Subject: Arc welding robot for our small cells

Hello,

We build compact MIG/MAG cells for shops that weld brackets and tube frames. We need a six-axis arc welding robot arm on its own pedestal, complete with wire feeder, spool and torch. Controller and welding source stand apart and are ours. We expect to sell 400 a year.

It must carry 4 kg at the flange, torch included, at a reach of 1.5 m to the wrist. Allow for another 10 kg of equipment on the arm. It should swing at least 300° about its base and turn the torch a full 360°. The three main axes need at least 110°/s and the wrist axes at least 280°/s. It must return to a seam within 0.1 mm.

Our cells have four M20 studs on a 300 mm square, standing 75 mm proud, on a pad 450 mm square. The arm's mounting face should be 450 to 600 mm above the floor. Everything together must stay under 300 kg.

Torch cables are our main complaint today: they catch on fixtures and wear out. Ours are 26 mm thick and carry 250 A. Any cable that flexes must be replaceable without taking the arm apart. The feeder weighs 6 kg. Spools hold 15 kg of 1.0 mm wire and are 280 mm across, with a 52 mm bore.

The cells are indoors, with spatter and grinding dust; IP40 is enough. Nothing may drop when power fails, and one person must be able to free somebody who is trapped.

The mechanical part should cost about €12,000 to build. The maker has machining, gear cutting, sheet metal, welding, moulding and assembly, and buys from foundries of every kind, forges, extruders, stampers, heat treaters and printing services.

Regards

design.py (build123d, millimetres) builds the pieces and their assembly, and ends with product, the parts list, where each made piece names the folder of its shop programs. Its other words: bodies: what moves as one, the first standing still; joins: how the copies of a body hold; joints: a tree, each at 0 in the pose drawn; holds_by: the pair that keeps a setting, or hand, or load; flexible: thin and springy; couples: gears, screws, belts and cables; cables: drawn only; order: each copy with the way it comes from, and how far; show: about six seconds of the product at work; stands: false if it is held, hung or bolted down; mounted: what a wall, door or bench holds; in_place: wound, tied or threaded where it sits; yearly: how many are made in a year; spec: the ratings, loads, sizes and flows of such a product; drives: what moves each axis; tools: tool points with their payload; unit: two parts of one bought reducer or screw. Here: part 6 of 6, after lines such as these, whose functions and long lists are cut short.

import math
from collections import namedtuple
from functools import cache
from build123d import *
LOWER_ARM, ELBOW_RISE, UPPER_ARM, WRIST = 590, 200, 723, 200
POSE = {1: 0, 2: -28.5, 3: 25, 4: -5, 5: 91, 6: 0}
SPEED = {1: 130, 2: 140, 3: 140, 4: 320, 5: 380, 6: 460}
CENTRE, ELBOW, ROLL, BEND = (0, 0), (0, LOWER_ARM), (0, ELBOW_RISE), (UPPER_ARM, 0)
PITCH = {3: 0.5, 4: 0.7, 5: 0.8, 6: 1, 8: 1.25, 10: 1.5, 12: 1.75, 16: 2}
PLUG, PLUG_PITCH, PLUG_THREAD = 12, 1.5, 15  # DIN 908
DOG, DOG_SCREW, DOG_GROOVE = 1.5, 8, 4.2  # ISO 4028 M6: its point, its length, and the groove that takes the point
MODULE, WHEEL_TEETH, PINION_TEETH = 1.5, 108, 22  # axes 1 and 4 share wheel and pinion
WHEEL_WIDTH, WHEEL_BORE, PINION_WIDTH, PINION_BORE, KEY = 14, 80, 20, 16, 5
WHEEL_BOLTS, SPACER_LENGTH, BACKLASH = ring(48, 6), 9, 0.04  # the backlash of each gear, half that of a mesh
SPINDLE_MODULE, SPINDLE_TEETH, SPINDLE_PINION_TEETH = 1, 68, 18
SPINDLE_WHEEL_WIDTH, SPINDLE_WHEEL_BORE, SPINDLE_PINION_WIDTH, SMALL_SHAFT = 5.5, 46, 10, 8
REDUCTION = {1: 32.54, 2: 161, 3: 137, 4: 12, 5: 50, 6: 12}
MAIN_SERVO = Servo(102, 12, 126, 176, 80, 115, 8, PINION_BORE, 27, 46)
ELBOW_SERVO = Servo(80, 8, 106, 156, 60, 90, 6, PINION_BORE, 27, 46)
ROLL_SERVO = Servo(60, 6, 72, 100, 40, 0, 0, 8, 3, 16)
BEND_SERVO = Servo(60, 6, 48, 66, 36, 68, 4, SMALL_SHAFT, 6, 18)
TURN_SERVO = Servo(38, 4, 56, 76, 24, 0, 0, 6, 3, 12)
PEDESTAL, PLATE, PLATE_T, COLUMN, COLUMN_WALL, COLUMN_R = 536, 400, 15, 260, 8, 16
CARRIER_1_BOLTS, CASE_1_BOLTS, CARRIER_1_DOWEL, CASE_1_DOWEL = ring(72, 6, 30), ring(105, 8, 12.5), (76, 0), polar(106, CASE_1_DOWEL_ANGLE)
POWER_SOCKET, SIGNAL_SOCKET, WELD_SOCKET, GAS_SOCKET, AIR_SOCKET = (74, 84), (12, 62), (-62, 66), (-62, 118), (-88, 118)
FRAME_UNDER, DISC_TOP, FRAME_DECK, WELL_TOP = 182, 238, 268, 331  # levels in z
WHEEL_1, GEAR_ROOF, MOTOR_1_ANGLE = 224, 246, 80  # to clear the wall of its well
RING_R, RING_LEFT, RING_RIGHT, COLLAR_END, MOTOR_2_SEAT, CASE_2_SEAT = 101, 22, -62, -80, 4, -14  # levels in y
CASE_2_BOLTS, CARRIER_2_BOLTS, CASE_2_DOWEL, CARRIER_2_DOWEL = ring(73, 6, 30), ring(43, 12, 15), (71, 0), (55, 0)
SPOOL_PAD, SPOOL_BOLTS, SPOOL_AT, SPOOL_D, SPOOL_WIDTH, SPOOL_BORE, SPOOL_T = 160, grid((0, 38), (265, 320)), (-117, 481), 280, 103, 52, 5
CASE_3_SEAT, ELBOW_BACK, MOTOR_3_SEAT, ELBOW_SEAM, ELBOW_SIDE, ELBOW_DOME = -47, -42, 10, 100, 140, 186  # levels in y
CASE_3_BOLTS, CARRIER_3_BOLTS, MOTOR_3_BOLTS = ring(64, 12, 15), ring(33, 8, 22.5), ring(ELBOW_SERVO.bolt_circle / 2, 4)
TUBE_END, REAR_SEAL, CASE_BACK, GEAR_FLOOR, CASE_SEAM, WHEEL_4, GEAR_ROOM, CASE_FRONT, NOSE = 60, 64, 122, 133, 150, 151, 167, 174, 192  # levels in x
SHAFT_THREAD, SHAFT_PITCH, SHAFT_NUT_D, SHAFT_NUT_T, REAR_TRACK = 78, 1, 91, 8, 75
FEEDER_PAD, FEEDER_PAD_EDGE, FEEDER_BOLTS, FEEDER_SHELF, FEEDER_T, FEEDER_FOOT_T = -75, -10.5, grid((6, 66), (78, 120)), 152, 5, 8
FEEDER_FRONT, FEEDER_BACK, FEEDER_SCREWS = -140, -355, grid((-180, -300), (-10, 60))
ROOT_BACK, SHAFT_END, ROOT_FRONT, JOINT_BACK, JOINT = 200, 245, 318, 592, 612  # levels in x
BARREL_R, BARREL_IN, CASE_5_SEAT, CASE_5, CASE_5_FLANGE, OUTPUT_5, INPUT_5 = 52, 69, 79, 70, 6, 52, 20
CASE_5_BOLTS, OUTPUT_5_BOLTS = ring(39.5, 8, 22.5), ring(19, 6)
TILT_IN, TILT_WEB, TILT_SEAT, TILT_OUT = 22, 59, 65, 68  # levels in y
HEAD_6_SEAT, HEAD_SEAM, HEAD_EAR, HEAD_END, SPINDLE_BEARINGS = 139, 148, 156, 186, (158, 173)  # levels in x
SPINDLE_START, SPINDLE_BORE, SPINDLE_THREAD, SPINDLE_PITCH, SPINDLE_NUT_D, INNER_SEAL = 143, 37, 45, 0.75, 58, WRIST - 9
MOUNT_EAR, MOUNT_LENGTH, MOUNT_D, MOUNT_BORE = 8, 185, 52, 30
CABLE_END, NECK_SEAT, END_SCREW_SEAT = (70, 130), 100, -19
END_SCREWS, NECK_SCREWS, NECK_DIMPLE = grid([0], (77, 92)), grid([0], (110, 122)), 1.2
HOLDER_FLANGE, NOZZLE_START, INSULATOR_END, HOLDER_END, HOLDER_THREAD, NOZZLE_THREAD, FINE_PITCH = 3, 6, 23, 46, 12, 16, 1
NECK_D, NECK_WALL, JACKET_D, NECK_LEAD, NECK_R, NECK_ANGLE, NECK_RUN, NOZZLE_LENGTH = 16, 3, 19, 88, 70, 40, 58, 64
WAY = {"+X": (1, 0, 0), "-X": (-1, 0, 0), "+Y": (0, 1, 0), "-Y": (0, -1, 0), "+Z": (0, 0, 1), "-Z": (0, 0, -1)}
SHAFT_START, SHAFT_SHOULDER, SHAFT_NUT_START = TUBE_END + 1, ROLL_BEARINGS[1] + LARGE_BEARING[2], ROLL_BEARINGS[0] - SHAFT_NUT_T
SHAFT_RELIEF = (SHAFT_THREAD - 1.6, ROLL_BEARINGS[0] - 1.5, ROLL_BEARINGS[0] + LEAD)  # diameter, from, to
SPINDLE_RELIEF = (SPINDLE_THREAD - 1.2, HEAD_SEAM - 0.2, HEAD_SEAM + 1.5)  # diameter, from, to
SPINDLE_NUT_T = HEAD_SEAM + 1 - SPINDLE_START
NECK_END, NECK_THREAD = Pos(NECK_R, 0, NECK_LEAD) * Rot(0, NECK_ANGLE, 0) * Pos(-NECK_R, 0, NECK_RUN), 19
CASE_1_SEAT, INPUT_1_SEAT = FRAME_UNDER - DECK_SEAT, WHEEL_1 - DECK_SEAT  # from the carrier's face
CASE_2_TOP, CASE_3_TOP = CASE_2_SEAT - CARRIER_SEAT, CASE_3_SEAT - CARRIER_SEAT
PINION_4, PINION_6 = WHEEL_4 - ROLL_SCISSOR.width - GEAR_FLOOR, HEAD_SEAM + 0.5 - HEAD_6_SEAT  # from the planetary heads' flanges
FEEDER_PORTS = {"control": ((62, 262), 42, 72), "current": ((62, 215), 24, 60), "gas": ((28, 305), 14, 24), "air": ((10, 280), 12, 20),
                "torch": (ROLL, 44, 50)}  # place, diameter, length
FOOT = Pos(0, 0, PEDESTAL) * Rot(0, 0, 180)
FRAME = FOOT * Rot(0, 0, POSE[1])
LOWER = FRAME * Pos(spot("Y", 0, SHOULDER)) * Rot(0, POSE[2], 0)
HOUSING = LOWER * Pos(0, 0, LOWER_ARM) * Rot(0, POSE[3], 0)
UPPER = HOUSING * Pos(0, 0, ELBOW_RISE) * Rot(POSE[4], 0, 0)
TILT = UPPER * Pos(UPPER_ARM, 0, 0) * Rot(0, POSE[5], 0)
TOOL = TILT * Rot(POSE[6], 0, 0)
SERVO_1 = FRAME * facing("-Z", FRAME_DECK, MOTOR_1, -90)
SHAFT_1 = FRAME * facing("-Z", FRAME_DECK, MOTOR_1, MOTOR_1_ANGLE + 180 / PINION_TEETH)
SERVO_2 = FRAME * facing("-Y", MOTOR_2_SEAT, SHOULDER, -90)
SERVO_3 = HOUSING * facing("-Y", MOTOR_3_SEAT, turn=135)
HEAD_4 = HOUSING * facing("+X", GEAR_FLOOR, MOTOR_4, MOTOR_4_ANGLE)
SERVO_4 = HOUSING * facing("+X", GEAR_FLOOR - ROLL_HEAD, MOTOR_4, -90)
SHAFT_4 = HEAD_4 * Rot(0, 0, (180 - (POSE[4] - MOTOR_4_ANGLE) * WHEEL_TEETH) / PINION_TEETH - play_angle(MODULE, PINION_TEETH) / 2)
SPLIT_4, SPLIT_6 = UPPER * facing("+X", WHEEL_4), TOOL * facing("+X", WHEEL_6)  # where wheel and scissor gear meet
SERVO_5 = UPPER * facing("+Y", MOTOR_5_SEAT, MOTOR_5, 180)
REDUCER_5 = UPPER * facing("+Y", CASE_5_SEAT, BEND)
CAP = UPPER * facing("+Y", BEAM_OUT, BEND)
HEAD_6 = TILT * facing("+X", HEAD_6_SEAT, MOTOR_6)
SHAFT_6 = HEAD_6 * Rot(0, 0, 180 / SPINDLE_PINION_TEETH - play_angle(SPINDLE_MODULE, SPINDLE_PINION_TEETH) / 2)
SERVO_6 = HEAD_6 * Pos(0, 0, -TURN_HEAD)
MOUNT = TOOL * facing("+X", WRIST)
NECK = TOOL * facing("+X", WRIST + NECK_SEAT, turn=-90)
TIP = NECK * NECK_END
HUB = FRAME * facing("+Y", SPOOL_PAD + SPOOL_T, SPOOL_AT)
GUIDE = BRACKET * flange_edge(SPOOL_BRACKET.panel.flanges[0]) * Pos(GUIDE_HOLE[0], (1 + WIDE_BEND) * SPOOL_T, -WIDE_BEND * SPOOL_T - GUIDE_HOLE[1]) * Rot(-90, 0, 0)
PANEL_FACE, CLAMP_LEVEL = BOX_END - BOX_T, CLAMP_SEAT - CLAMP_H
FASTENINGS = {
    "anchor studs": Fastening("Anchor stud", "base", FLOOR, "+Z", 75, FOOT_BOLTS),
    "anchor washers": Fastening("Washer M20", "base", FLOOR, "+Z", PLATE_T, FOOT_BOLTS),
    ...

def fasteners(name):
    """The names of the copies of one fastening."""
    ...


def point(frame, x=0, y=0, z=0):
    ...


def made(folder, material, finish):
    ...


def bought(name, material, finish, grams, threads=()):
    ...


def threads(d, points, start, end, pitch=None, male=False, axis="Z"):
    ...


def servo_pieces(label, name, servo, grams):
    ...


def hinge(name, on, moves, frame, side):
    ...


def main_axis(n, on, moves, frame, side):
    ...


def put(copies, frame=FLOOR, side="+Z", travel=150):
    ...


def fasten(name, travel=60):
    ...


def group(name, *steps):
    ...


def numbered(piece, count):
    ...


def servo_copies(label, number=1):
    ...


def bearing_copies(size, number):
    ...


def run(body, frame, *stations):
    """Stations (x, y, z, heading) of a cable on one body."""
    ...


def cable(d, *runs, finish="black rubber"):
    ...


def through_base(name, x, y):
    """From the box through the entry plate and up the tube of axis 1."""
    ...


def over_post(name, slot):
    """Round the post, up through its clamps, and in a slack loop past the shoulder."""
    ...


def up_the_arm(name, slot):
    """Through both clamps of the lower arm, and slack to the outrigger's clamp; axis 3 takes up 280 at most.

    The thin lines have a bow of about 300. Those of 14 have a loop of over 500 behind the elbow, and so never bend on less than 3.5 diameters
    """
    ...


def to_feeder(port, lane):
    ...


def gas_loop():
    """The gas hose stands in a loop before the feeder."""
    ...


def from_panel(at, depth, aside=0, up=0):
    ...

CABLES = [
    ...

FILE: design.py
    cable(8, from_panel(GAS_SOCKET, 24), through_base("gas", 0, -1), over_post("gas", -38), up_the_arm("gas", -38), gas_loop(), finish="#3c5a80 plastic"),
    cable(6, from_panel(AIR_SOCKET, 24), through_base("air", 12, -12), over_post("air", -10), up_the_arm("air", -10), to_feeder("air", 20)),
    cable(14, run("base", FOOT, (-60, -300, 8 - PEDESTAL, (0.8, 0.6, 0)), (80, -225, -260, (0.25, 0, 1)), (135, -215, 40, "+Z")), run("lower arm", LOWER, (0, CLAMP_LEVEL - 18, -40, (0.4, 0, 1))),
          up_the_arm("control", 16), to_feeder("control", 0)),
    # the wire: off the spool, in its conduit, in the torch cable, in the liner of the neck, and out of the contact tip
    cable(1, run("frame", HUB, (5, -SPOOL_D / 2 + 12, 78, (-1, -0.2, 0))), run("frame", GUIDE, (0, 0, -18, "+Z")), finish="copper"),
    # The conduit is 2 m long, and hangs in a loop; its couplings are 1.6 m apart at most.
    cable(11, run("frame", GUIDE, (0, 0, 62, "+Z")),
          run("frame", FRAME, (-500, 248, 732, (-1, 0, -0.4)), (-650, 245, 480, (-0.2, 0, -1)), (-790, 170, 220, (-0.8, -0.6, 0)), (-890, 70, 480, (0.1, -0.1, 1))),
          run("elbow", HOUSING, (-708, 30, -104, (0.35, -0.1, 1)), (-598, 10, 132, (0.75, -0.1, 1)), (FEEDER_BACK - 40, *ROLL, "+X"))),
    # The torch cable lies free beside the beam, in a bow that leaves it long enough for a straight wrist.
    cable(26, run("elbow", HOUSING, (FEEDER_FRONT + FEEDER_PORTS["torch"][2], *ROLL, "+X")), run("upper arm", UPPER, (ROOT_FRONT + 10, 0, 0, "+X"), (UPPER_ARM - 110, 0, 45, "+X")),
          run("wrist", TILT, (70, 0, 0, "+X")), run("flange", MOUNT, (0, 0, CABLE_END[0], "+Z"))),
    cable(4, run("flange", MOUNT, (0, 0, CABLE_END[0], "+Z")), run("flange", NECK, (0, 0, NECK_LEAD, "+Z")), run("flange", TIP, (0, 0, -NECK_RUN, "+Z"), (0, 0, HOLDER_END - 6, "+Z")), finish="steel"),
    cable(1, run("flange", TIP, (0, 0, HOLDER_END - 6, "+Z"), (0, 0, NOZZLE_START + NOZZLE_LENGTH + 10, "+Z")), finish="copper"),
    # the floor cables for power and signals; the signal cable's plug is not drawn
    cable(22, run("base", FOOT, (PANEL_FACE - 118, *POWER_SOCKET, "-X"), (PANEL_FACE - 185, POWER_SOCKET[0], 0, "-Z"), (-460, 62, -310, (0.6, -0.15, -1)),
                  (-400, -150, 12 - PEDESTAL, (-0.3, -1, 0))), finish="grey plastic"),
    cable(9, run("base", FOOT, (PANEL_FACE - 20, *SIGNAL_SOCKET, "-X"), (PANEL_FACE - 50, 25, 25, "-Z"), (-372, 55, -100, (0.1, 0, -1)), (-345, 60, -310, "-Z"),
                 (-430, 60, 5 - PEDESTAL, "-X")), finish="grey plastic"),
]

PAINT, DARK, BLACK = "#d3d2c6 paint", "#41434b paint", "black paint"
ALUMINIUM = "aluminium A356"  # the foundry heat-treats it to T6
IRON, GEAR_STEEL, SHAFT_STEEL = "ductile iron", "case-hardening steel 16MnCr5", "alloy steel 42CrMo4"
MILD, STRUCTURAL, SHEET = "mild steel S235", "structural steel S355", "steel DC01"
CUSHION = "rubber NBR"
CYCLOID_1 = "hollow cycloidal reducer, 32.54 to 1, 490 N m, with main bearings and seals"
CYCLOID_2 = "cycloidal reducer, 161 to 1, 600 N m, with main bearings and seals"
CYCLOID_3 = "cycloidal reducer, 137 to 1, 245 N m, with main bearings and seals"
GEAR_MOTOR_4 = "AC servo motor 200 W, 0.64 N m, 24 V brake, resolver, with planetary gearbox 12 to 1, 3 arcmin"
STRAIN_WAVE = "strain wave reducer, flat hollow unit 20, 50 to 1, 17 N m, peak 39 N m, with crossed roller bearing"
GEAR_MOTOR_6 = "AC servo motor 50 W, 0.16 N m, 24 V brake, resolver, with planetary gearbox 12 to 1, 3 arcmin"
BEARING_80, BEARING_50 = "thin section bearing 80 x 100 x 10, radial, clearance C3, 15 kN", "thin section angular contact bearing 71810, 50 x 65 x 7"
ROLL_BEARING = "thin section angular contact bearing 71816 AC, 80 x 100 x 10, 25 degrees, 13.8 kN"
ARM_CONNECTOR = "latching motor connector set, two couplers, each 6 power poles 400 V 10 A and 6 screened signal poles"
ELBOW_CONNECTOR = "bulkhead motor distributor 400 V 10 A, IP54, with two bayonet trunk plugs of 23 and 26 poles and four latching motor plugs, all with cable grips"
CAPSULE = "twist capsule (flat-band clock spring), 180 degrees each way, 6 power ways 300 V 2 A and 6 screened signal ways, with its two latching plugs"
CONNECTOR, SPOOL_HUB, WIRE = "heavy duty connector size 16 B, 32 poles, 500 V 16 A", "spool hub with friction brake", "spool of welding wire 1.0 mm, 15 kg"

product = {
    "name": "Six-axis arc welding robot",
    "yearly": 400,
    "pieces": {
        "Foot plate": made("foot_plate", MILD, DARK),
        "Column": made("column", MILD, DARK),
        "Top plate": made("top_plate", MILD, DARK),
        "Base": made("base", "cast iron", PAINT),
        "Cable tube": made("cable_tube", "steel C45", "steel"),
        "Box": made("box", SHEET, PAINT),
        "Box lid": made("box_lid", SHEET, PAINT),
        "Connector plate": made("connector_plate", SHEET, PAINT),
        "Release guard": made("release_guard", "PA12", "black plastic"),
        "Measurement board": made("measurement_board", "FR4", "green plastic"),
        "Wheel": made("wheel", GEAR_STEEL, "steel"),
        "Spacer": made("spacer", "steel C45", "steel"),
        "Frame": made("frame", IRON, PAINT),
        "Stop pin": made("stop_pin", SHAFT_STEEL, "blackened steel"),
        "Pinion": made("pinion", GEAR_STEEL, "steel"),
        "Guard": made("guard", SHEET, PAINT),
        "Post": made("post", STRUCTURAL, PAINT),
        "Spool bracket": made("spool_bracket", STRUCTURAL, BLACK),
        "Lower arm": made("lower_arm", IRON, PAINT),
        "Shoulder lid": made("shoulder_lid", SHEET, PAINT),
        "Elbow lid": made("elbow_lid", SHEET, PAINT),
        "Buffer": made("buffer", CUSHION, "#d9bd5c plastic"),
        "Buffer pin": made("buffer_pin", "steel C45", "blackened steel"),
        "Arm pad": made("arm_pad", CUSHION, "black rubber"),
        "Elbow housing": made("elbow_housing", ALUMINIUM, PAINT),
        "Elbow cover": made("elbow_cover", ALUMINIUM, PAINT),
        "Gear cover": made("gear_cover", ALUMINIUM, PAINT),
        "Hollow shaft": {**made("hollow_shaft", SHAFT_STEEL, "steel"), "threads": threads(SHAFT_THREAD, [CENTRE], SHAFT_NUT_START, SHAFT_RELIEF[1], SHAFT_PITCH, True)},
        "Shaft nut": {**made("shaft_nut", "steel C45", "blackened steel"), "threads": threads(SHAFT_THREAD, [CENTRE], 0, SHAFT_NUT_T, SHAFT_PITCH)},
        "Bearing cartridge": made("bearing_cartridge", "steel C45", "steel"),
        "Roll spacer": made("roll_spacer", "steel C45", "steel"),
        "Roll scissor": made("roll_scissor", GEAR_STEEL, "steel"),
        "Elbow stop": made("elbow_stop", STRUCTURAL, "blackened steel"),
        "Outrigger": made("outrigger", STRUCTURAL, PAINT),
        "Feeder bracket": made("feeder_bracket", STRUCTURAL, BLACK),
        "Feeder foot": made("feeder_foot", STRUCTURAL, BLACK),
        "Arm liner": made("arm_liner", "PA12", "black plastic"),
        "Lead guide": made("lead_guide", "PA12", "black plastic"),
        "Upper arm": made("upper_arm", ALUMINIUM, PAINT),
        "Arm cover": made("arm_cover", ALUMINIUM, PAINT),
        "Motor cover": made("motor_cover", ALUMINIUM, PAINT),
        "Wrist housing": made("wrist_housing", ALUMINIUM, PAINT),
        "Wrist cap": made("wrist_cap", ALUMINIUM, PAINT),
        "Motor plate": made("motor_plate", MILD, "zinc steel"),
        "Tilt housing": made("tilt_housing", ALUMINIUM, PAINT),
        "Spindle housing": made("spindle_housing", ALUMINIUM, PAINT),
        "Lead tube": made("lead_tube", "brass C360", "brass"),
        "Tilt cover": made("tilt_cover", SHEET, PAINT),
        "Spindle pinion": made("spindle_pinion", GEAR_STEEL, "steel"),
        "Spindle wheel": made("spindle_wheel", GEAR_STEEL, "steel"),
        "Spindle scissor": made("spindle_scissor", GEAR_STEEL, "steel"),
        "Spindle": {**made("spindle", SHAFT_STEEL, "blackened steel"), "threads": threads(SPINDLE_THREAD, [CENTRE], SPINDLE_START, SPINDLE_RELIEF[1], SPINDLE_PITCH, True)},
        "Spindle nut": {**made("spindle_nut", "steel C45", "blackened steel"), "threads": threads(SPINDLE_THREAD, [CENTRE], 0, SPINDLE_NUT_T, SPINDLE_PITCH)},
        "Spindle spacer": made("spindle_spacer", "steel C45", "steel"),
        "Wrist tube": made("wrist_tube", "steel C45", "blackened steel"),
        "Torch mount": made("torch_mount", "phenolic laminate", "#3a3632 plastic"),
        "Sleeve": made("sleeve", "silicone", "#c4bc9c plastic"),
        "Torch neck": {**made("torch_neck", "copper", "copper"), "threads": [{"male": False, "d": 12, "pitch": PITCH[12], "from": point(NECK_END), "to": point(NECK_END, z=-NECK_THREAD)}]},
        "Tip holder": {**made("tip_holder", "brass C360", "brass"), "threads": threads(HOLDER_THREAD, [CENTRE], -16, -3, male=True)
                       + threads(HOLDER_THREAD, [CENTRE], NOZZLE_START, INSULATOR_END + 1, FINE_PITCH, True) + threads(6, [CENTRE], HOLDER_END, HOLDER_END - 9)},
        "Nozzle": made("nozzle", "copper", "nickel"),
        **servo_pieces("Main motor", "AC servo motor 1.3 kW, 4.1 N m, 24 V brake, resolver, 8 mm hexagon socket in the rear shaft end", MAIN_SERVO, 6500),
        **servo_pieces("Elbow motor", "AC servo motor 750 W, 2.4 N m, 24 V brake, resolver, 8 mm hexagon socket in the rear shaft end", ELBOW_SERVO, 3100),
        **servo_pieces("Roll motor", GEAR_MOTOR_4, ROLL_SERVO, 1300),
        **servo_pieces("Bend motor", "flat AC servo motor 100 W, 0.32 N m, 24 V brake, resolver", BEND_SERVO, 750),
        **servo_pieces("Turn motor", GEAR_MOTOR_6, TURN_SERVO, 420),
        "Battery": bought("primary lithium battery pack 3.6 V 7.2 Ah with fuse and plug", "plastic", "blue plastic", 75),
        "Entry plate": bought("split cable entry plate with nine grommets and strain relief", "PA6", "black plastic", 110),
        "Rating plate": bought("self-adhesive rating plate 72 x 66, anodised", "aluminium", "#3a3632 paint", 6),
        "Elbow sockets": bought(ELBOW_CONNECTOR, "PA6-GF30 V0", "grey plastic", 110),
        "Power trunk plug": bought(ELBOW_CONNECTOR, "PA6-GF30 V0", "black plastic", 40),
        "Signal trunk plug": bought(ELBOW_CONNECTOR, "PA6-GF30 V0", "black plastic", 26),
        "Capsule case": bought(CAPSULE, "PBT-GF30", "black plastic", 16),
        "Capsule hub": bought(CAPSULE, "PBT-GF30", "grey plastic", 2),
        "Capsule plug": bought(CAPSULE, "PBT-GF30", "black plastic", 1.6),
        "Wrist plug": bought(CAPSULE, "PBT-GF30", "black plastic", 1.5),
        "Elbow plug": bought(ELBOW_CONNECTOR, "PA6-GF30 V0", "black plastic", 8),
        "Arm sockets": bought(ARM_CONNECTOR, "PA6-GF30 V0", "grey plastic", 20),
        "Arm plug": bought(ARM_CONNECTOR, "PA6-GF30 V0", "black plastic", 8),
        "Power socket": bought(CONNECTOR, "aluminium", "grey paint", 220),
        "Power plug": bought(CONNECTOR, "aluminium", "grey paint", 280),
        "Signal socket": bought("circular panel socket M20, 12 poles, 60 V 3 A", "brass", "nickel", 40, threads(20, [CENTRE], 0, -18, 1.5, True)),
        "Current socket": bought("insulated welding current panel socket 35-50, 315 A", "brass", "black plastic", 110, threads(20, [CENTRE], 0, -30, 1.5, True)),
        "Gas coupling": bought("bulkhead gas coupling M12, 10 bar", "brass", "brass", 40, threads(12, [CENTRE], 0, -24, 1.5, True)),

        "Release button": bought("panel push button M12, changeover, momentary, 24 V 3 A", "brass", "black plastic", 12, threads(12, [CENTRE], 0, -22, 1.5, True)),
        "Hand plug": bought("push-in hole plug for 16 mm, polyamide", "PA6", "#c8452f plastic", 2),
        "Reducer 1 carrier": bought(CYCLOID_1, "steel", "steel", 9200, threads(12, CARRIER_1_BOLTS, 0, 19)),
        "Reducer 1 case": bought(CYCLOID_1, "steel", "blackened steel", 4200),
        "Reducer 1 input": bought(CYCLOID_1, "steel", "steel", 1700, threads(5, WHEEL_BOLTS, INPUT_1_SEAT, INPUT_1_SEAT - 10)),
        "O-ring 194": {"bought": "ORING 194x2"},
        "O-ring 112": {"bought": "ORING 112x2"},
        "Large bearing balls": bought(BEARING_80, "steel balls in a brass cage", "brass", 19.3),
        "Large bearing outer ring": bought(BEARING_80, "bearing steel", "ground steel", 69.8),
        "Large bearing inner ring": bought(BEARING_80, "bearing steel", "ground steel", 62.5),
        "Tube seal": bought("rotary shaft seal 60 x 80 x 8, type A, nbr", "rubber", "black rubber", 38),
        "Key": bought("parallel key DIN 6885 A 5 x 5 x 14", "steel", "steel", 2.5),
        "End washer": bought("mudguard washer 5.3 x 20 x 1.5", "steel", "zinc steel", 3.4),
        "O-ring 84": {"bought": "ORING 84x2"},
        "Reducer 2 input": bought(CYCLOID_2, "steel", "steel", 200),
        "Reducer 2 case": bought(CYCLOID_2, "steel", "blackened steel", 3900, threads(12, CASE_2_BOLTS, CASE_2_TOP, CASE_2_TOP - 21)),
        "Reducer 2 carrier": bought(CYCLOID_2, "steel", "steel", 4800, threads(12, CARRIER_2_BOLTS, 0, 21)),
        "O-ring 44": {"bought": "ORING 44x2"},
        "Bundle clamp": bought("hose clamp half, bore 38, polypropylene", "PP", "#e2e1dc plastic", 21),
        "Post insert": bought("slit clamp insert for bore 38, five ways, nbr 60 Shore A", "rubber", "black rubber", 27),
        "Outrigger insert": bought("slit clamp insert for bore 38, six ways, nbr 60 Shore A", "rubber", "black rubber", 22),
        "Wire guide": bought("insulating wire conduit quick coupling M12", "PA6-GF30", "grey plastic", 18, threads(12, [CENTRE], 0, -18, 1.5, True)),
        "Hub spindle": bought(SPOOL_HUB, "PA6-GF30", "#c8452f plastic", 220, threads(12, [CENTRE], 0, 34)),
        "Hub drum": bought(SPOOL_HUB, "PA6-GF30", "black plastic", 240, threads(51, [CENTRE], 108, 118, 2, True)),
        "Hub nut": bought("spool retaining nut M51x2", "PA6-GF30", "black plastic", 25, threads(51, [CENTRE], 0, 8, 2)),
        "Spool": bought(WIRE, "PS", "black plastic", 700),
        "Wire pack": bought(WIRE, "steel", "copper", 15000),
        "Pad sleeve": bought("round spacer M6 x 8, bore 6.4, outside 12, steel", "steel", "zinc steel", 5),
        "Cable clamp": bought("cable clamp half, six ways, polyamide", "PA6", "black plastic", 45),
        "Reducer 3 carrier": bought(CYCLOID_3, "steel", "steel", 2100, threads(8, CARRIER_3_BOLTS, 0, 21)),
        "O-ring 114": {"bought": "ORING 114x2"},
        "Reducer 3 case": bought(CYCLOID_3, "steel", "blackened steel", 1600),
        "Reducer 3 input": bought(CYCLOID_3, "steel", "steel", 200),
        "O-ring 66": {"bought": "ORING 66x2"},
        "Roll bearing balls": bought(ROLL_BEARING, "steel balls in a brass cage", "brass", 19.3),
        "Roll bearing outer ring": bought(ROLL_BEARING, "bearing steel", "ground steel", 69.8),
        "Roll bearing inner ring": bought(ROLL_BEARING, "bearing steel", "ground steel", 62.5),
        "Roll spring": bought("compression spring, wire 1.4, outside 8, free length 26, 10.5 coils, ends closed and ground, 16 N/mm", "spring steel", "steel", 2.6),
        "Spindle spring": bought("compression spring, wire 0.63, outside 4, free length 10, 7.5 coils, ends closed and ground, 7.6 N/mm", "spring steel", "steel", 0.2),
        "Gear head 4 case": bought(GEAR_MOTOR_4, "steel", "steel", 650),
        "Gear head 4 output": bought(GEAR_MOTOR_4, "steel", "steel", 400, threads(5, [CENTRE], PINION_4 + PINION_WIDTH - 1, PINION_4 + PINION_WIDTH - 14)),
        "O-ring 73": {"bought": "ORING 73x3"},
        "Rear seal": bought("rotary shaft seal 75 x 95 x 8, type A, nbr", "rubber", "black rubber", 47),
        "Front seal": bought("rotary shaft seal 80 x 100 x 10, type A, nbr", "rubber", "black rubber", 62),
        "V-ring": bought("axial face seal ring for shaft 80, nbr", "rubber", "black rubber", 40),
        "Grommet": bought("slit ring grommet for bore 52 and tube 35, four ways, nbr", "rubber", "black rubber", 14),
        "Feeder": bought("robot wire feeder, four rolls, 42 V 100 W, with gas valve and Euro connector", "steel and plastic", "#26252a paint", 6000, threads(6, FEEDER_SCREWS, FEEDER_SHELF, FEEDER_SHELF + 12)),
        "Motor pulley": bought("timing pulley HTD 3M, 30 teeth, 9 mm belt, bore 8, without hub", "aluminium 6061", "aluminium", 18, threads(3, [CENTRE], 4, 12.5, axis="X")),
        "Wrist pulley": bought("timing pulley HTD 3M, 40 teeth, 9 mm belt, bore 20, without hub", "aluminium 6061", "aluminium", 26, threads(3, [CENTRE], 10, 17.3, axis="X")),
        "Belt": {**bought("timing belt round-tooth 3 mm, 9 wide, endless, 480 long, 160 teeth", "rubber", "black rubber", 9.5), "flexible": True},
        "Reducer 5 case": bought(STRAIN_WAVE, "steel", "steel", 340),
        "Reducer 5 input": bought(STRAIN_WAVE, "steel", "steel", 90),
        "Reducer 5 output": bought(STRAIN_WAVE, "steel", "steel", 210, threads(4, OUTPUT_5_BOLTS, TILT_SEAT - CASE_5_SEAT, TILT_SEAT - CASE_5_SEAT + 9)),
        "Gear head 6 case": bought(GEAR_MOTOR_6, "steel", "steel", 120),
        "Gear head 6 output": bought(GEAR_MOTOR_6, "steel", "steel", 80, threads(3, [CENTRE], PINION_6 + SPINDLE_PINION_WIDTH - 0.5, PINION_6 + SPINDLE_PINION_WIDTH - 8.5)),
        "Small key": bought("square-ended parallel key DIN6885 B 2 x 2 x 8", "steel", "steel", 0.25),
        "Small end washer": bought("mudguard washer 3.2 x 12 x 1", "steel", "zinc steel", 0.8),
        "Small bearing balls": bought(BEARING_50, "steel balls in a brass cage", "brass", 6.9),
        "Small bearing outer ring": bought(BEARING_50, "bearing steel", "ground steel", 23.6),
        "Small bearing inner ring": bought(BEARING_50, "bearing steel", "ground steel", 20.7),
        "Spindle seal": bought("rotary shaft seal 55 x 68 x 5, type A, nbr", "rubber", "black rubber", 12),
        "Inner seal": bought("rotary shaft seal 35 x 42 x 4, nbr", "rubber", "black rubber", 3),
        "Wrist buffer": bought("buffer sleeve 12 x 18 x 8, polyurethane 90 Shore A", "rubber", "#d9bd5c plastic", 1.4),
        "Neck jacket": bought("insulating sleeving, glass braid in silicone rubber, bore 16, wall 1.5, 260 C", "silicone", "black rubber", 19),
        "Cable end": bought("end fitting of the torch cable, socket 16, 250 A", "brass", "brass", 265, threads(6, END_SCREWS, -MOUNT_BORE / 2, -4.4, axis="X") + threads(6, NECK_SCREWS, -MOUNT_BORE / 2, -NECK_D / 2, axis="X")),
        "O-ring 11": {"bought": "ORING 11x2"},
        "Cable tie": bought("cable tie 7.6 x 300, polyamide", "PA6", "black plastic", 4),
        "Contact tip": bought("contact tip M6 x 28 for 1.0 mm wire", "copper", "copper", 10, threads(6, [CENTRE], 0, -6, male=True)),
        "Nozzle insulator": bought("threaded nozzle insulator, 300 C", "glass-silicone laminate", "black plastic", 3.5,
                                   threads(HOLDER_THREAD, [CENTRE], HOLDER_FLANGE, INSULATOR_END, FINE_PITCH) + threads(NOZZLE_THREAD, [CENTRE], NOZZLE_START, INSULATOR_END, FINE_PITCH, True)),
        "Anchor stud": {"bought": "ROD M20x75"},
        "Button screw M3x8": {"bought": "ISO7380 M3x8", "finish": "zinc steel"},
        "Button screw M4x6": {"bought": "ISO7380 M4x6", "finish": "zinc steel"},
        "Button screw M4x8": {"bought": "ISO7380 M4x8", "finish": "zinc steel"},
        "Clinch nut": {"bought": "CLINCH M4"},
        "Dog screw": bought("set screw with dog point ISO 4028 M6x8", "steel", "blackened steel", 1.2, threads(6, [CENTRE], 0, DOG - 8, male=True)),
        "Spring pin 2x6": bought("slotted spring pin ISO 8752 2 x 6, heavy duty, 2.82 kN", "spring steel", "blackened steel", 0.1),
        "Spring pin 4x12": bought("slotted spring pin ISO 8752 4 x 12, heavy duty, 11.24 kN", "spring steel", "blackened steel", 0.7),
        "Dowel 3x10": {"bought": "ISO2338 3x10"},
        "Dowel 4x12": {"bought": "ISO2338 4x12"},
        "Dowel 6x16": {"bought": "ISO2338 6x16"},
        "Dowel 10x20": {"bought": "ISO2338 10x20"},
        "Diamond pin": bought("diamond locating pin DIN 6321 C 8 x 10, head g6, shank n6, hardened", "steel", "steel", 4.2),
        "Small diamond pin": bought("diamond locating pin, head 4 g6 x 5, shank 3 n6 x 4, hardened", "steel", "steel", 0.5),
        "Earth terminal": bought("toothed earth ring terminal 2.5 mm2, M4", "copper", "tin", 0.35),
        "Nut M16": {"bought": "ISO4032 M16"},
        "Nut M20": {"bought": "ISO4032 M20"},
        "Oil plug": bought("screw plug DIN 908 M12x1.5", "steel", "blackened steel", 13, threads(PLUG, [CENTRE], 0, -12, PLUG_PITCH, True)),
        "Panel nut M12": bought("panel nut M12x1.5", "brass", "nickel", 5, threads(12, [CENTRE], 0, 4, 1.5)),
        "Panel nut M20": bought("panel nut M20x1.5", "brass", "nickel", 9, threads(20, [CENTRE], 0, 4, 1.5)),
        "Screw M3x12": {"bought": "ISO4762 M3x12", "finish": "blackened steel"},
        "Screw M4x10": {"bought": "ISO4762 M4x10", "finish": "zinc steel"},
        "Screw M4x12": {"bought": "ISO4762 M4x12", "finish": "blackened steel"},
        "Screw M4x16": {"bought": "ISO4762 M4x16", "finish": "zinc steel"},
        "Screw M5x8": {"bought": "ISO4762 M5x8", "finish": "blackened steel"},
        "Screw M5x12": {"bought": "ISO4762 M5x12", "finish": "zinc steel"},
        "Screw M5x16": {"bought": "ISO4762 M5x16", "finish": "zinc steel"},
        "Screw M5x20": {"bought": "ISO4762 M5x20", "finish": "zinc steel"},
        "Screw M5x30": {"bought": "ISO4762 M5x30", "finish": "zinc steel"},
        "Screw M5x40": {"bought": "ISO4762 M5x40", "finish": "zinc steel"},
        "Screw M6x12": {"bought": "ISO4762 M6x12", "finish": "zinc steel"},
        "Screw M6x16": {"bought": "ISO4762 M6x16", "finish": "zinc steel"},
        "Screw M6x20": {"bought": "ISO4762 M6x20", "finish": "zinc steel"},
        "Screw M6x25": {"bought": "ISO4762 M6x25", "finish": "zinc steel"},
        "Screw M6x30": {"bought": "ISO4762 M6x30", "finish": "zinc steel"},
        "Screw M6x35": {"bought": "ISO4762 M6x35", "finish": "zinc steel"},
        "Screw M6x40": {"bought": "ISO4762 M6x40", "finish": "zinc steel"},
        "Screw M6x50": {"bought": "ISO4762 M6x50", "finish": "zinc steel"},
        "Screw M8x16": {"bought": "ISO4762 M8x16", "finish": "blackened steel"},
        "Screw M8x20": {"bought": "ISO4762 M8x20", "finish": "zinc steel"},
        "Screw M8x25": {"bought": "ISO4762 M8x25", "finish": "zinc steel"},
        "Screw M8x35": {"bought": "ISO4762 M8x35", "finish": "zinc steel"},
        "Screw M8x90": {"bought": "ISO4762 M8x90", "finish": "zinc steel"},
        "Screw M12x35": {"bought": "ISO4762 M12x35", "finish": "zinc steel"},
        "Screw M16x60": {"bought": "ISO4762 M16x60", "finish": "blackened steel"},
        "Sealing ring": bought("flat sealing ring DIN 7603 12 x 16 x 1.5, copper, for M12", "copper", "copper", 1.1),
        "Set screw M3x6": {"bought": "ISO4026 M3x6"},
        "Standoff": {"bought": "STANDOFF M3x10"},
        "Vent screw": {"bought": "ISO4762 M4x5", "finish": "blackened steel"},
        "Washer M5": {"bought": "ISO7089 M5"},
        "Washer M6": {"bought": "ISO7089 M6"},
        "Washer M8": {"bought": "ISO7089 M8"},
        "Washer M16": {"bought": "ISO7089 M16"},
        "Washer M20": {"bought": "ISO7089 M20"},
    },
    "bodies": {body: copies + [copy for name, f in FASTENINGS.items() if f.body == body for copy in fasteners(name)] for body, copies in {
        "base": ["Foot plate-1", "Column-1", "Top plate-1", "Base-1", "Cable tube-1", "Box-1", "Box lid-1", "Connector plate-1", "Measurement board-1", "Battery-1",
            "Entry plate-1", "Power socket-1", "Power plug-1", "Signal socket-1", "Current socket-1", "Gas coupling-1", "Gas coupling-2", "Release guard-1",
            "Rating plate-1", "Reducer 1 carrier-1", "O-ring 112-1", "Buffer-4", "Buffer pin-4"],
        "frame": ["Reducer 1 case-1", "O-ring 194-1", "Large bearing balls-1", "Large bearing outer ring-1", "Frame-1", "Tube seal-1", "Stop pin-1",
            "Main motor stator-1", "Main motor brake-1", "Main motor resolver-1", "O-ring 84-1", "Main motor stator-2", "Main motor brake-2", "Main motor resolver-2",
            "O-ring 84-2", "Reducer 2 case-1", "O-ring 84-3", "Guard-1", "Post-1", "Bundle clamp-1", "Bundle clamp-2", "Bundle clamp-4", "Bundle clamp-5",
            *numbered("Post insert", 2), "Spool bracket-1", "Wire guide-1", "Hub spindle-1"],
        "input 1": ["Reducer 1 input-1", "Wheel-1", "Spacer-1", "Large bearing inner ring-1"],
        "rotor 1": ["Main motor rotor-1", "Key-1", "Pinion-1", "End washer-1"],
        "rotor 2": ["Main motor rotor-2", "Key-2", "Reducer 2 input-1"],
        "lower arm": ["Reducer 2 carrier-1", "O-ring 44-1", "Lower arm-1", "Shoulder lid-1", "Elbow lid-1", "Buffer-1", "Buffer-2", "Buffer-3", "Buffer pin-1",
            "Buffer pin-2", "Buffer pin-3", "Pad sleeve-1", "Arm pad-1", "Cable clamp-1", "Cable clamp-2", "Cable clamp-3", "Cable clamp-4", "Reducer 3 carrier-1",
            "O-ring 44-2"],
        "elbow": ["Bundle clamp-3", "Bundle clamp-6", "O-ring 114-1", "Reducer 3 case-1", "Elbow motor stator-1", "Elbow motor brake-1", "Elbow motor resolver-1",
            "O-ring 66-1", "Elbow housing-1", "Elbow cover-1", "Gear cover-1", "Elbow stop-1", "Elbow stop-2", "Roll motor stator-1", "Roll motor brake-1",
            "Roll motor resolver-1", "Gear head 4 case-1", "O-ring 73-1", "Bearing cartridge-1", *numbered("Roll bearing balls", 2), *numbered("Roll bearing outer ring", 2),
            "Rear seal-1", "Front seal-1", "Outrigger-1", "Outrigger insert-1", "Feeder bracket-1", "Feeder foot-1", "Feeder-1",
            "Elbow sockets-1", *numbered("Elbow plug", 4), "Power trunk plug-1", "Signal trunk plug-1"],
        "spool": ["Hub drum-1", "Hub nut-1", "Spool-1", "Wire pack-1"],
        "rotor 3": ["Reducer 3 input-1", "Elbow motor rotor-1", "Key-3"],
        "rotor 4": ["Roll motor rotor-1"],
        "pinion 4": ["Gear head 4 output-1", "Key-4", "Pinion-2", "End washer-2"],
        "upper arm": ["Hollow shaft-1", "Wheel-2", "Roll scissor-1", *numbered("Roll spring", 4), *numbered("Roll bearing inner ring", 2), "Roll spacer-1", "Shaft nut-1",
            "Grommet-1", "Capsule case-1", "Capsule plug-1", "V-ring-1", "Upper arm-1", "Arm cover-1",
            "Motor cover-1", "Wrist housing-1", "Wrist cap-1", "Motor plate-1", "Bend motor stator-1", "Bend motor brake-1", "Bend motor resolver-1", "Belt-1",
            "Reducer 5 case-1", "Arm liner-1", "Lead guide-1", "Pad sleeve-2", "Wrist buffer-1", "Arm sockets-1", *numbered("Arm plug", 4)],
        "rotor 5": ["Bend motor rotor-1", "Motor pulley-1"],
        "input 5": ["Wrist pulley-1", "Reducer 5 input-1"],
        "wrist": ["Reducer 5 output-1", "Tilt housing-1", "Spindle housing-1", "Lead tube-1", "Tilt cover-1", "Turn motor stator-1", "Turn motor brake-1",
            "Turn motor resolver-1", "Gear head 6 case-1", "Small bearing balls-1", "Small bearing outer ring-1", "Small bearing balls-2", "Small bearing outer ring-2",
            "Spindle seal-1", "Wrist tube-1", "Capsule hub-1", "Wrist plug-1"],
        "rotor 6": ["Turn motor rotor-1"],
        "pinion 6": ["Gear head 6 output-1", "Small key-1", "Small end washer-1", "Spindle pinion-1"],
        "flange": ["Spindle wheel-1", "Spindle-1", "Small bearing inner ring-1", "Small bearing inner ring-2", "Torch mount-1", "Cable end-1", "O-ring 11-1", "Sleeve-1",
            "Cable tie-1", "Torch neck-1", "Tip holder-1", "Contact tip-1", "Nozzle insulator-1", "Nozzle-1", "Neck jacket-1", "Spindle spacer-1", "Spindle nut-1", "Inner seal-1",
            "Spindle scissor-1", *numbered("Spindle spring", 4)],
    }.items()},
    "joins": [
        ["Column-1", "Foot plate-1", "weld"], ["Top plate-1", "Column-1", "weld"], ["Feeder bracket-1", "Feeder foot-1", "weld"],  # MAG fillets all round
        ["Cable tube-1", "Base-1", "press"], ["Tube seal-1", "Frame-1", "press"],
        ["Large bearing inner ring-1", "Reducer 1 input-1", "press"],  # its outer ring, like those of the spindle, slides into its seat
        *[[f"Roll bearing {race} ring-{k}", host, "press"] for race, host in (("inner", "Hollow shaft-1"), ("outer", "Bearing cartridge-1")) for k in (1, 2)],
        ["Pinion-2", "Gear head 4 output-1", "press"], ["Spindle pinion-1", "Gear head 6 output-1", "press"],  # drawn on by the shaft's end thread, which spares the gear head
        ["Wheel-1", "Reducer 1 input-1", "press"], ["Wheel-2", "Hollow shaft-1", "press"],  # centred so; their screws carry the torque
        ["Rear seal-1", "Elbow housing-1", "press"], ["Front seal-1", "Gear cover-1", "press"], ["Spindle seal-1", "Spindle housing-1", "press"],
        ["Wrist tube-1", "Tilt housing-1", "press"], ["Inner seal-1", "Spindle-1", "press"],
        *[[f"Small bearing inner ring-{k}", "Spindle-1", "press"] for k in (1, 2)],
        ["Spindle wheel-1", "Spindle-1", "press"], ["Lead tube-1", "Tilt housing-1", "press"],
        *[[f"Buffer-{k}", f"Buffer pin-{k}", "glue"] for k in (1, 2, 3, 4)], ["Arm pad-1", "Pad sleeve-1", "glue"],  # bonded cushions: their screws clamp steel only
        ["Wrist buffer-1", "Pad sleeve-2", "glue"], ["Rating plate-1", "Box lid-1", "glue"],
        *[[copy, "Box-1", "press"] for copy in fasteners("lid nuts") + fasteners("plate nuts") + fasteners("floor nuts")],
        ["Cable tie-1", "Sleeve-1", "clamp"], ["Sleeve-1", "Spindle-1", "clamp"],  # the tie squeezes the sleeve onto the flange
        *[[insert, f"Bundle clamp-{k}", "clamp"] for k, insert in enumerate(("Post insert-1", "Post insert-2", "Outrigger insert-1"), 1)],
        *[[copy, "Connector plate-1", "press"] for copy in fasteners("standoffs") + fasteners("socket nuts") + fasteners("tray nuts")],
        *[[copy, host, "press"] for name, host in (("foot dowels", "Top plate-1"), ("carrier 1 dowel", "Base-1"), ("case 1 dowel", "Frame-1"), ("case 2 dowel", "Frame-1"),
                                                   ("carrier dowels", "Lower arm-1"), ("case 3 dowel", "Elbow housing-1"), ("root dowel", "Hollow shaft-1"),
                                                   ("roll stop", "Upper arm-1"), ("tool dowel", "Spindle-1"), ("scissor pin 4", "Wheel-2"),
                                                   ("scissor pin 6", "Spindle wheel-1"), ("gear cover pin", "Elbow housing-1"), ("joint pin", "Upper arm-1"),
                                                   ("head pin", "Tilt housing-1"), ("hand plug 1", "Main motor stator-1"), ("hand plug 2", "Main motor stator-2"),
                                                   ("hand plug 3", "Elbow cover-1")) for copy in fasteners(name)],
        # Seals, dowels, spring pins, push-in plugs and clinch parts are sold oversize for their seats, and are drawn at nominal size
    ],
    # The ranges are the controller's. 2 to 4 degrees past them, axes 1, 2, 3 and 5 meet their buffers and axis 4 its lug; axis 6 has no stop.
    "joints": [
        main_axis(1, "base", "frame", FRAME * Pos(0, 0, FRAME_UNDER), "+Z"),
        main_axis(2, "frame", "lower arm", LOWER * Pos(0, RING_RIGHT, 0), "+Y"),
        main_axis(3, "lower arm", "elbow", HOUSING * Pos(0, CASE_3_SEAT, 0), "+Y"),
        main_axis(4, "elbow", "upper arm", UPPER * Pos(WHEEL_4, 0, 0), "+X"),
        main_axis(5, "upper arm", "wrist", TILT * Pos(0, CASE_5_SEAT, 0), "+Y"),
        main_axis(6, "wrist", "flange", TOOL * Pos(SPINDLE_BEARINGS[1], 0, 0), "+X"),
        hinge("input 1", "frame", "input 1", FRAME * Pos(0, 0, WHEEL_1), "+Z"),
        hinge("rotor 1", "frame", "rotor 1", SERVO_1, "-Z"),
        hinge("rotor 2", "frame", "rotor 2", SERVO_2, "-Z"),
        hinge("rotor 3", "elbow", "rotor 3", SERVO_3, "-Z"),
        hinge("pinion 4", "elbow", "pinion 4", HEAD_4, "+Z"),
        hinge("rotor 4", "elbow", "rotor 4", SERVO_4, "+Z"),
        hinge("input 5", "upper arm", "input 5", REDUCER_5, "+Z"),
        hinge("rotor 5", "upper arm", "rotor 5", SERVO_5, "+Z"),
        hinge("pinion 6", "wrist", "pinion 6", HEAD_6, "+Z"),
        hinge("rotor 6", "wrist", "rotor 6", SERVO_6, "+Z"),
        {**hinge("spool", "frame", "spool", HUB, "+Z"), "holds_by": ["Hub drum-1", "Hub spindle-1"]},
    ],
    "couples": [
        {"follows": "input 1", "drive": "axis 1", "ratio": REDUCTION[1], "between": ["Reducer 1 input-1", "Reducer 1 carrier-1"], "unit": True},
        {"follows": "rotor 1", "drive": "input 1", "ratio": -WHEEL_TEETH / PINION_TEETH, "between": ["Pinion-1", "Wheel-1"]},
        {"follows": "rotor 2", "drive": "axis 2", "ratio": REDUCTION[2], "between": ["Reducer 2 input-1", "Reducer 2 carrier-1"], "unit": True},
        {"follows": "rotor 3", "drive": "axis 3", "ratio": -REDUCTION[3], "between": ["Reducer 3 input-1", "Reducer 3 carrier-1"], "unit": True},
        {"follows": "pinion 4", "drive": "axis 4", "ratio": -WHEEL_TEETH / PINION_TEETH, "between": ["Pinion-2", "Wheel-2"]},
        {"follows": "rotor 4", "drive": "pinion 4", "ratio": REDUCTION[4], "between": ["Roll motor rotor-1", "Gear head 4 output-1"], "unit": True},
        {"follows": "input 5", "drive": "axis 5", "ratio": -REDUCTION[5], "between": ["Reducer 5 input-1", "Reducer 5 output-1"], "unit": True},
        {"follows": "rotor 5", "drive": "input 5", "between": ["Motor pulley-1", "Wrist pulley-1"], "belt": "Belt-1"},
        {"follows": "pinion 6", "drive": "axis 6", "ratio": -SPINDLE_TEETH / SPINDLE_PINION_TEETH, "between": ["Spindle pinion-1", "Spindle wheel-1"]},
        {"follows": "rotor 6", "drive": "pinion 6", "ratio": REDUCTION[6], "between": ["Turn motor rotor-1", "Gear head 6 output-1"], "unit": True},
    ],
    # rated: the motor's torque x the ratio x 0.75 to 0.88, or the reducer's rating if less; peak: what the reducer bears, or three times rated.
    "drives": [{"joint": f"axis {n}", "by": [f"{motor} stator-{k}", f"{motor} rotor-{k}"], "rated": rated, "peak": peak, "speed": SPEED[n], "brake": True}
               for n, motor, k, rated, peak in ((1, "Main motor", 1, 490, 1225), (2, "Main motor", 2, 530, 1500), (3, "Elbow motor", 1, 245, 610),
                                                (4, "Roll motor", 1, 33, 95), (5, "Bend motor", 1, 16, 34), (6, "Turn motor", 1, 6, 18))],
    "tools": [{"on": "Spindle-1", "at": point(MOUNT), "payload_kg": 4}],
    # The drives and the two-channel stop circuit stand in the controller; a stop takes motor and brake power off the power socket.
    # Motor rail: six drives, 3 x 262 V, by the power socket (500 V, 16 A a pole; 21 of its 32 poles are used). Peak currents: 15 A (motors 1, 2), 9 A (3), 4 A (4), 2.5 A (5), 1.5 A (6).
    #   Motors 1 and 2 have a cable each (1.5 mm2); 3 to 6 share the power trunk to the elbow's sockets, and have a lead each from there: 0.75, 0.5, 0.25 and 0.14 mm2,
    #   six cores in thin ETFE. Those of 5 and 6 are plugged again under the arm cover, so that the part that twists in axis 4 can be changed alone.
    #   Both trunks end in bayonet plugs on the outside of the elbow. Motor 6, its brake and its resolver cross axis 5 in the twist capsule, with a plug on each side of it.
    # Brake rail: 24 V, 3 A from the controller's brake contactor, in the motor's cable; on axes 4 to 6 through the rest contact of each brake's own button.
    #   A button, while held down in its well of the guard, puts its one brake on an unswitched pole.
    # Earth: from the power socket to a screw of its own on the base and on the connector plate, and by a core of each motor's cable to its link.
    # Logic rail: 24 V, 0.3 A, by the signal socket to J1 of the measurement board, with the serial link; the 3.6 V battery on J2 keeps the turn counts.
    #   Resolvers 1 and 2 reach J3 by a cable each; 3 to 6 reach J4 by their own leads and the signal trunk. Each winding has its own twisted pair.
    # Welding rail: 250 A, gas and blow-out air, by the current socket and the two couplings to the feeder, and on by the torch cable; it returns by the work.
    #   The feeder's 42 V motor, encoder and gas valve hang on its control cable.
    "cables": CABLES,
    "order": [
        put("Foot plate-1"), put("Column-1"), put("Top plate-1"),
        fasten("anchor studs", 100), fasten("anchor washers", 100), fasten("anchor nuts", 100), fasten("lock nuts", 100),
        group("centre gear", put("Reducer 1 carrier-1, Reducer 1 case-1, Reducer 1 input-1"), put("Wheel-1"), fasten("wheel 1"), put("Spacer-1"),
              put(bearing_copies("Large", 1)), put("O-ring 194-1")),
        group("buffer 4", put("Buffer pin-4"), put("Buffer-4")),
        group("foot", put("Base-1"), put("Cable tube-1"), fasten("carrier 1 dowel"), fasten("drain ring"), fasten("drain"), put("@buffer 4"), fasten("waist buffer")),
        group("waist", put("Frame-1"), put("Stop pin-1", side="-Z"), fasten("stop pin"), fasten("case 1 dowel"), put("@centre gear", side="-Z"), fasten("case 1"), put("O-ring 112-1", side="-Z"),
              put("@foot", side="-Z", travel=250), fasten("carrier 1", 130), put("Tube seal-1"), fasten("filler ring"), fasten("filler"),
              fasten("outlet 1 ring"), fasten("outlet 1"), fasten("outlet 2 ring"), fasten("outlet 2")),
        fasten("foot dowels"), put("@waist"), fasten("foot washers"), fasten("foot"), fasten("foot nuts"),
        group("box", put("Box-1"), fasten("lid nuts", 10), fasten("plate nuts", 10), fasten("floor nuts", 10)),
        put("@box", FOOT, "-X"), fasten("box"), put("Entry plate-1", FOOT, "-X"), fasten("entry plate"), fasten("base terminal"), fasten("base earth"),
        group("connector plate", put("Connector plate-1"), put(", ".join(fasteners("standoffs")), side="-Z"), fasten("socket nuts"), fasten("tray nuts"),
              fasten("plate terminal"), fasten("plate earth"), put("Power socket-1", FOOT, "-X"), fasten("socket"),
              put("Signal socket-1, Current socket-1, Gas coupling-1, Gas coupling-2", FOOT, "-X"), fasten("release buttons"), fasten("large panel nuts"), fasten("small panel nuts"),
              put("Release guard-1", FOOT, "-X"), fasten("release guard"), put("Measurement board-1"), fasten("board"), put("Battery-1"), fasten("battery")),
        {"put": ["@connector plate"], "path": [[0, 0, -3], [220, 0, 0]]}, fasten("connector plate"), fasten("floor"),  # the tray slides in under the side walls and is lifted
        group("motor 1", put(servo_copies("Main motor")), put("Key-1", SHAFT_1, "+X"), put("Pinion-1", SHAFT_1), put("End washer-1", SHAFT_1), fasten("pinion 1"), put("O-ring 84-1", SHAFT_1)),
        put("@motor 1"), fasten("motor 1", 200), fasten("hand plug 1"),
        group("reducer 2", put("Reducer 2 case-1, Reducer 2 carrier-1"), put("O-ring 84-3", FRAME, "+Y")), fasten("case 2 dowel", 90), put("@reducer 2", FRAME, "-Y"), fasten("case 2"),
        group("motor 2", put(servo_copies("Main motor", 2)), put("Key-2", SERVO_2, "+X"), put("Reducer 2 input-1", SERVO_2), fasten("input 2"), put("O-ring 84-2", SERVO_2)),
        put("@motor 2", FRAME, "+Y", 250), fasten("motor 2", 200), fasten("hand plug 2"),
        *[group(f"buffer {k}", put(f"Buffer pin-{k}"), put(f"Buffer-{k}", LOWER, "+Y")) for k in (1, 2, 3)],
        group("arm pad", put("Arm pad-1"), put("Pad sleeve-1", LOWER, "-X")),
        group("lower arm", put("Lower arm-1"), *[put(f"@buffer {k}", LOWER, "+Y") for k in (1, 2, 3)], fasten("buffers"), put("@arm pad", LOWER, "+X"), fasten("arm pad"),
              fasten("carrier dowels")),
        put("O-ring 44-1", LOWER, "-Y"), put("@lower arm", LOWER, "-Y"), fasten("carrier 2", 100),
        group("reducer 3", put("Reducer 3 case-1, Reducer 3 carrier-1"), put("O-ring 114-1", HOUSING, "+Y")),
        group("motor 3", put(servo_copies("Elbow motor")), put("Key-3", SERVO_3, "+X"), put("Reducer 3 input-1", SERVO_3), fasten("input 3"), put("O-ring 66-1", SERVO_3)),
        group("motor 4", put(servo_copies("Roll motor") + ", Gear head 4 case-1, Gear head 4 output-1"), put("Key-4", SHAFT_4, "+X"), put("Pinion-2", HEAD_4),
              put("End washer-2", HEAD_4), fasten("pinion 4"), put("O-ring 73-1", HEAD_4, "-Z", 180)),
        # Shaft and spindle are pressed in with the rear inner ring on an anvil; their wheels are pressed on with the far end on it, so that no ball bears the force.
        group("hollow shaft", put("Bearing cartridge-1"), put(bearing_copies("Roll", 1), UPPER, "-X"), put("Roll spacer-1", UPPER, "+X"), put(bearing_copies("Roll", 2), UPPER, "+X"),
              put("Hollow shaft-1", UPPER, "+X"), put("Shaft nut-1", UPPER, "-X"), fasten("root dowel")),
        # The springs are laid in free. A clamp turns the scissor gear until the pin goes in, and keeps the pair together until the wheel is on its shaft.
        # With one half on the braked pinion, the other is turned against the springs until it slides into mesh too.
        *[group(f"split wheel {n}", put(wheel), put(", ".join(numbered(f"{label} spring", 4)), split, "-Z"), put(f"{label} scissor-1", split, "-Z"), fasten(f"scissor pin {n}"))
          for n, wheel, label, split in ((4, "Wheel-2", "Roll", SPLIT_4), (6, "Spindle wheel-1", "Spindle", SPLIT_6))],
        # The leads of motors 3 and 4 are drawn to the window and plugged there, before the socket block shuts it.
        group("elbow sockets", put("Elbow sockets-1"), put("Elbow plug-1, Elbow plug-4", HOUSING, "+Y")),
        # The gear cover is bedded in flange sealant, and all gears are packed with grease; neither is drawn
        group("elbow", put("Elbow housing-1"), put("Elbow stop-1, Elbow stop-2", HOUSING, "-Y"), fasten("rear stop"), fasten("front stop"), put("Rear seal-1", HOUSING, "+X"),
              fasten("outlet 3 ring"), fasten("outlet 3"), put("@motor 4", HOUSING, "+X", 220), fasten("head 4"),
              put("@hollow shaft", HOUSING, "+X"), fasten("cartridge"), put("@split wheel 4", HOUSING, "+X"), fasten("wheel 4"), fasten("gear cover dowel"), fasten("gear cover pin"),
              put("Gear cover-1", HOUSING, "+X"), fasten("gear cover"), fasten("gear plug ring"), fasten("gear plug"), put("Front seal-1", HOUSING, "+X"),
              fasten("filler 4 ring"), fasten("filler 4"),
              fasten("case 3 dowel"), put("@reducer 3", HOUSING, "-Y"), fasten("case 3"), put("@motor 3", HOUSING, "+Y", 220), fasten("motor 3", 160), put("O-ring 44-2", HOUSING, "-Y"),
              put("@elbow sockets", HOUSING, "-Y"), fasten("elbow sockets")),
        put("@elbow", HOUSING, "+Y"), fasten("carrier 3", 100), fasten("grease plug rings", 100), fasten("grease plugs", 100), put("Shoulder lid-1, Elbow lid-1", LOWER, "-Y"), fasten("hub lids"),
        group("upper arm", put("Upper arm-1"), fasten("roll stop"), put("Arm sockets-1", UPPER, "+Y"), fasten("arm sockets", 80)),
        put("V-ring-1", UPPER, "+X"), put("@upper arm", UPPER, "+X"), fasten("root", 110),
        # The wrist harness goes in with its plugs on, from the plug room through the slot and the empty bore. The liner follows it, and the grommet is closed round both.
        put("Arm plug-1, Arm plug-2", UPPER, "-X", 10), put("Elbow plug-2, Elbow plug-3", HOUSING, "-Y"),
        put("Arm liner-1", UPPER, "+X", 270), fasten("liner"), put("Grommet-1", UPPER, "-X", 30),
        group("reducer 5", put("Reducer 5 case-1, Reducer 5 output-1, Reducer 5 input-1"), put("Wrist pulley-1", UPPER, "+Y"), fasten("wrist pulley")),
        group("bend stop", put("Pad sleeve-2"), put("Wrist buffer-1", UPPER, "-Y")),
        # The belt is fed in at the open joint face and hooked over the wrist pulley through the cap's opening. Its free loop goes into the beam,
        # and the open end of the motor pulley slides into it with the plate forward in its slots; the plate is then drawn back and screwed tight.
        group("wrist housing", put("Wrist housing-1"), put("@reducer 5", UPPER, "-Y"), fasten("case 5"), put("@bend stop", UPPER, "-Y"), fasten("bend stop"),
              {"put": ["Belt-1"], "in_place": "threaded"}),
        fasten("joint dowel"), fasten("joint pin"), put("@wrist housing", UPPER, "+X"), fasten("joint", 40),
        group("motor 5", put(servo_copies("Bend motor")), put("Motor plate-1", UPPER, "+Y"), fasten("motor 5", 80), put("Motor pulley-1", UPPER, "+Y"), fasten("motor pulley")),
        put("@motor 5", UPPER, "-Y"), fasten("motor plate", 90),
        group("pinned spindle", put("Spindle-1"), fasten("tool dowel")),  # the dowel is pressed in with the back of the bare flange on an anvil
        group("spindle", put("Spindle housing-1"), put(bearing_copies("Small", 1), TILT, "-X"), put("Spindle spacer-1", TILT, "+X"), put(bearing_copies("Small", 2), TILT, "+X"),
              put("Spindle seal-1", TILT, "+X"), put("@pinned spindle", TILT, "+X"), put("@split wheel 6", TILT, "-X"), put("Spindle nut-1", TILT, "-X")),
        group("motor 6", put(servo_copies("Turn motor") + ", Gear head 6 case-1, Gear head 6 output-1"), put("Small key-1", SHAFT_6, "+X"), put("Spindle pinion-1", HEAD_6),
              put("Small end washer-1", HEAD_6), fasten("pinion 6")),
        group("wrist", put("Tilt housing-1"), put("Lead tube-1", TILT, "-Y"), put("Wrist tube-1", TILT, "+X"), put("@motor 6", TILT, "+X"), fasten("head 6"),
              fasten("head dowel"), fasten("head pin"), put("@spindle", TILT, "+X"), fasten("spindle housing"), put("Inner seal-1", TILT, "+X"), fasten("grease 6")),
        put("@wrist", TILT, "-Y"), fasten("output 5"),
        # The main harness is pulled in and plugged here, before its clamps and the covers close; cables have no step of their own
        put("Power trunk plug-1, Signal trunk plug-1", HOUSING, "-Y"), put("Arm plug-3, Arm plug-4", UPPER, "+X", 10),
        # The plug of motor 6 is pushed up the lead tube, and the angled one drawn up from the belt way; both click into the capsule before it is set down.
        group("capsule", put("Capsule case-1, Capsule hub-1"), put("Capsule plug-1, Wrist plug-1", CAP, "-Z")), put("@capsule", CAP),
        put("Post-1"), fasten("post"), put("Guard-1", FRAME, "-X"), fasten("guard"),
        put("Bundle clamp-1, Bundle clamp-2", FRAME, "-Y"), put("Post insert-1, Post insert-2", FRAME, "-Y"), put("Bundle clamp-4, Bundle clamp-5", FRAME, "-Y"), fasten("post clamps"),
        put("Cable clamp-1, Cable clamp-2", LOWER, "-Y"), put("Cable clamp-3, Cable clamp-4", LOWER, "-Y"), fasten("arm clamps"),
        put("Outrigger-1", HOUSING, "+X"), fasten("outrigger"), put("Bundle clamp-3", HOUSING, "-Y"), put("Outrigger insert-1", HOUSING, "-Y"),
        put("Bundle clamp-6", HOUSING, "-Y"), fasten("outrigger clamp"),
        put("Tilt cover-1", TILT, "-Y"), fasten("tilt cover"), put("Lead guide-1", CAP), put("Wrist cap-1", CAP), fasten("cap"), fasten("vent"), fasten("belt plug"),
        put("Motor cover-1", UPPER, "-Y"), fasten("motor cover"), put("Arm cover-1", UPPER, "+Y"), fasten("arm cover"), put("Elbow cover-1", HOUSING, "+Y"), fasten("elbow cover"), fasten("hand plug 3"),
        put("Box lid-1"), fasten("lid"), put("Rating plate-1"), put("Power plug-1", FOOT, "-X"),
        group("feeder bracket", put("Feeder foot-1"), put("Feeder bracket-1", HOUSING, "-X")),
        put("@feeder bracket", HOUSING, "-X"), fasten("feeder bracket"), put("Feeder-1", HOUSING), fasten("feeder"),
        group("spool bracket", put("Spool bracket-1"), put("Hub spindle-1, Hub drum-1", HUB), fasten("hub"), put("Wire guide-1", GUIDE), fasten("guide nut", 30)),
        put("@spool bracket", HUB), fasten("spool washers"), fasten("spool bracket"), put("Spool-1, Wire pack-1", HUB), put("Hub nut-1", HUB),
        group("cable end", put("Cable end-1"), put("O-ring 11-1", MOUNT)),
        group("torch mount", put("Torch mount-1"), put("@cable end", MOUNT, "-Z"), fasten("cable end washers"), fasten("cable end")),
        group("neck", put("Torch neck-1"), {"put": ["Neck jacket-1"], "in_place": "threaded"}),
        put("@torch mount", MOUNT), fasten("mount washers", 220), fasten("torch mount", 220), put("@neck", MOUNT), fasten("neck"),
        {"put": ["Sleeve-1"], "in_place": "threaded"},  # the soft sleeve is drawn up over the bent neck
        {"put": ["Cable tie-1"], "in_place": "tied"}, put("Tip holder-1", TIP), put("Contact tip-1", TIP), put("Nozzle insulator-1", TIP), put("Nozzle-1", TIP),
    ],
    "show": [
        {"move": {"axis 1": -35, "axis 2": 60, "axis 3": -8, "axis 4": 25, "axis 5": -62, "axis 6": -60}, "seconds": 1.5},
        {"move": {"axis 1": 0, "axis 2": 50, "axis 3": 6, "axis 4": 5, "axis 5": -66, "axis 6": 0}, "seconds": 1.2, "steady": True},
        {"move": {"axis 1": 35, "axis 2": 60, "axis 3": -8, "axis 4": -15, "axis 5": -62, "axis 6": 60}, "seconds": 1.2, "steady": True},
        {"move": {"axis 4": 45, "axis 5": -45, "axis 6": -170}, "seconds": 1.2},
        {"move": {f"axis {n}": 0 for n in POSE}, "seconds": 1.4},
    ],
    "stands": False,
    "mounted": ["Foot plate-1", *fasteners("anchor studs")],
    # 170 kg of robot; pedestal 68, spool and hub 16, feeder 6, brackets and torch 7 are estimates.
    "spec": {"grams": 267000, "ip": 40,
             "loads": [{"on": "Spindle-1", "newtons": 40, "way": WAY["-Z"], "at": point(MOUNT)},  # payload and arm load
                       {"on": "Feeder bracket-1", "newtons": 100, "way": WAY["-Z"], "at": point(HOUSING, (FEEDER_FRONT + FEEDER_BACK) / 2, 26, FEEDER_SHELF)}],
             "flows": [{"of": "argon", "bar": 0.05, "in": point(MOUNT, z=CABLE_END[0] + 3), "out": point(TIP, 6, 0, NOZZLE_LENGTH), "bore": 1}]},
}
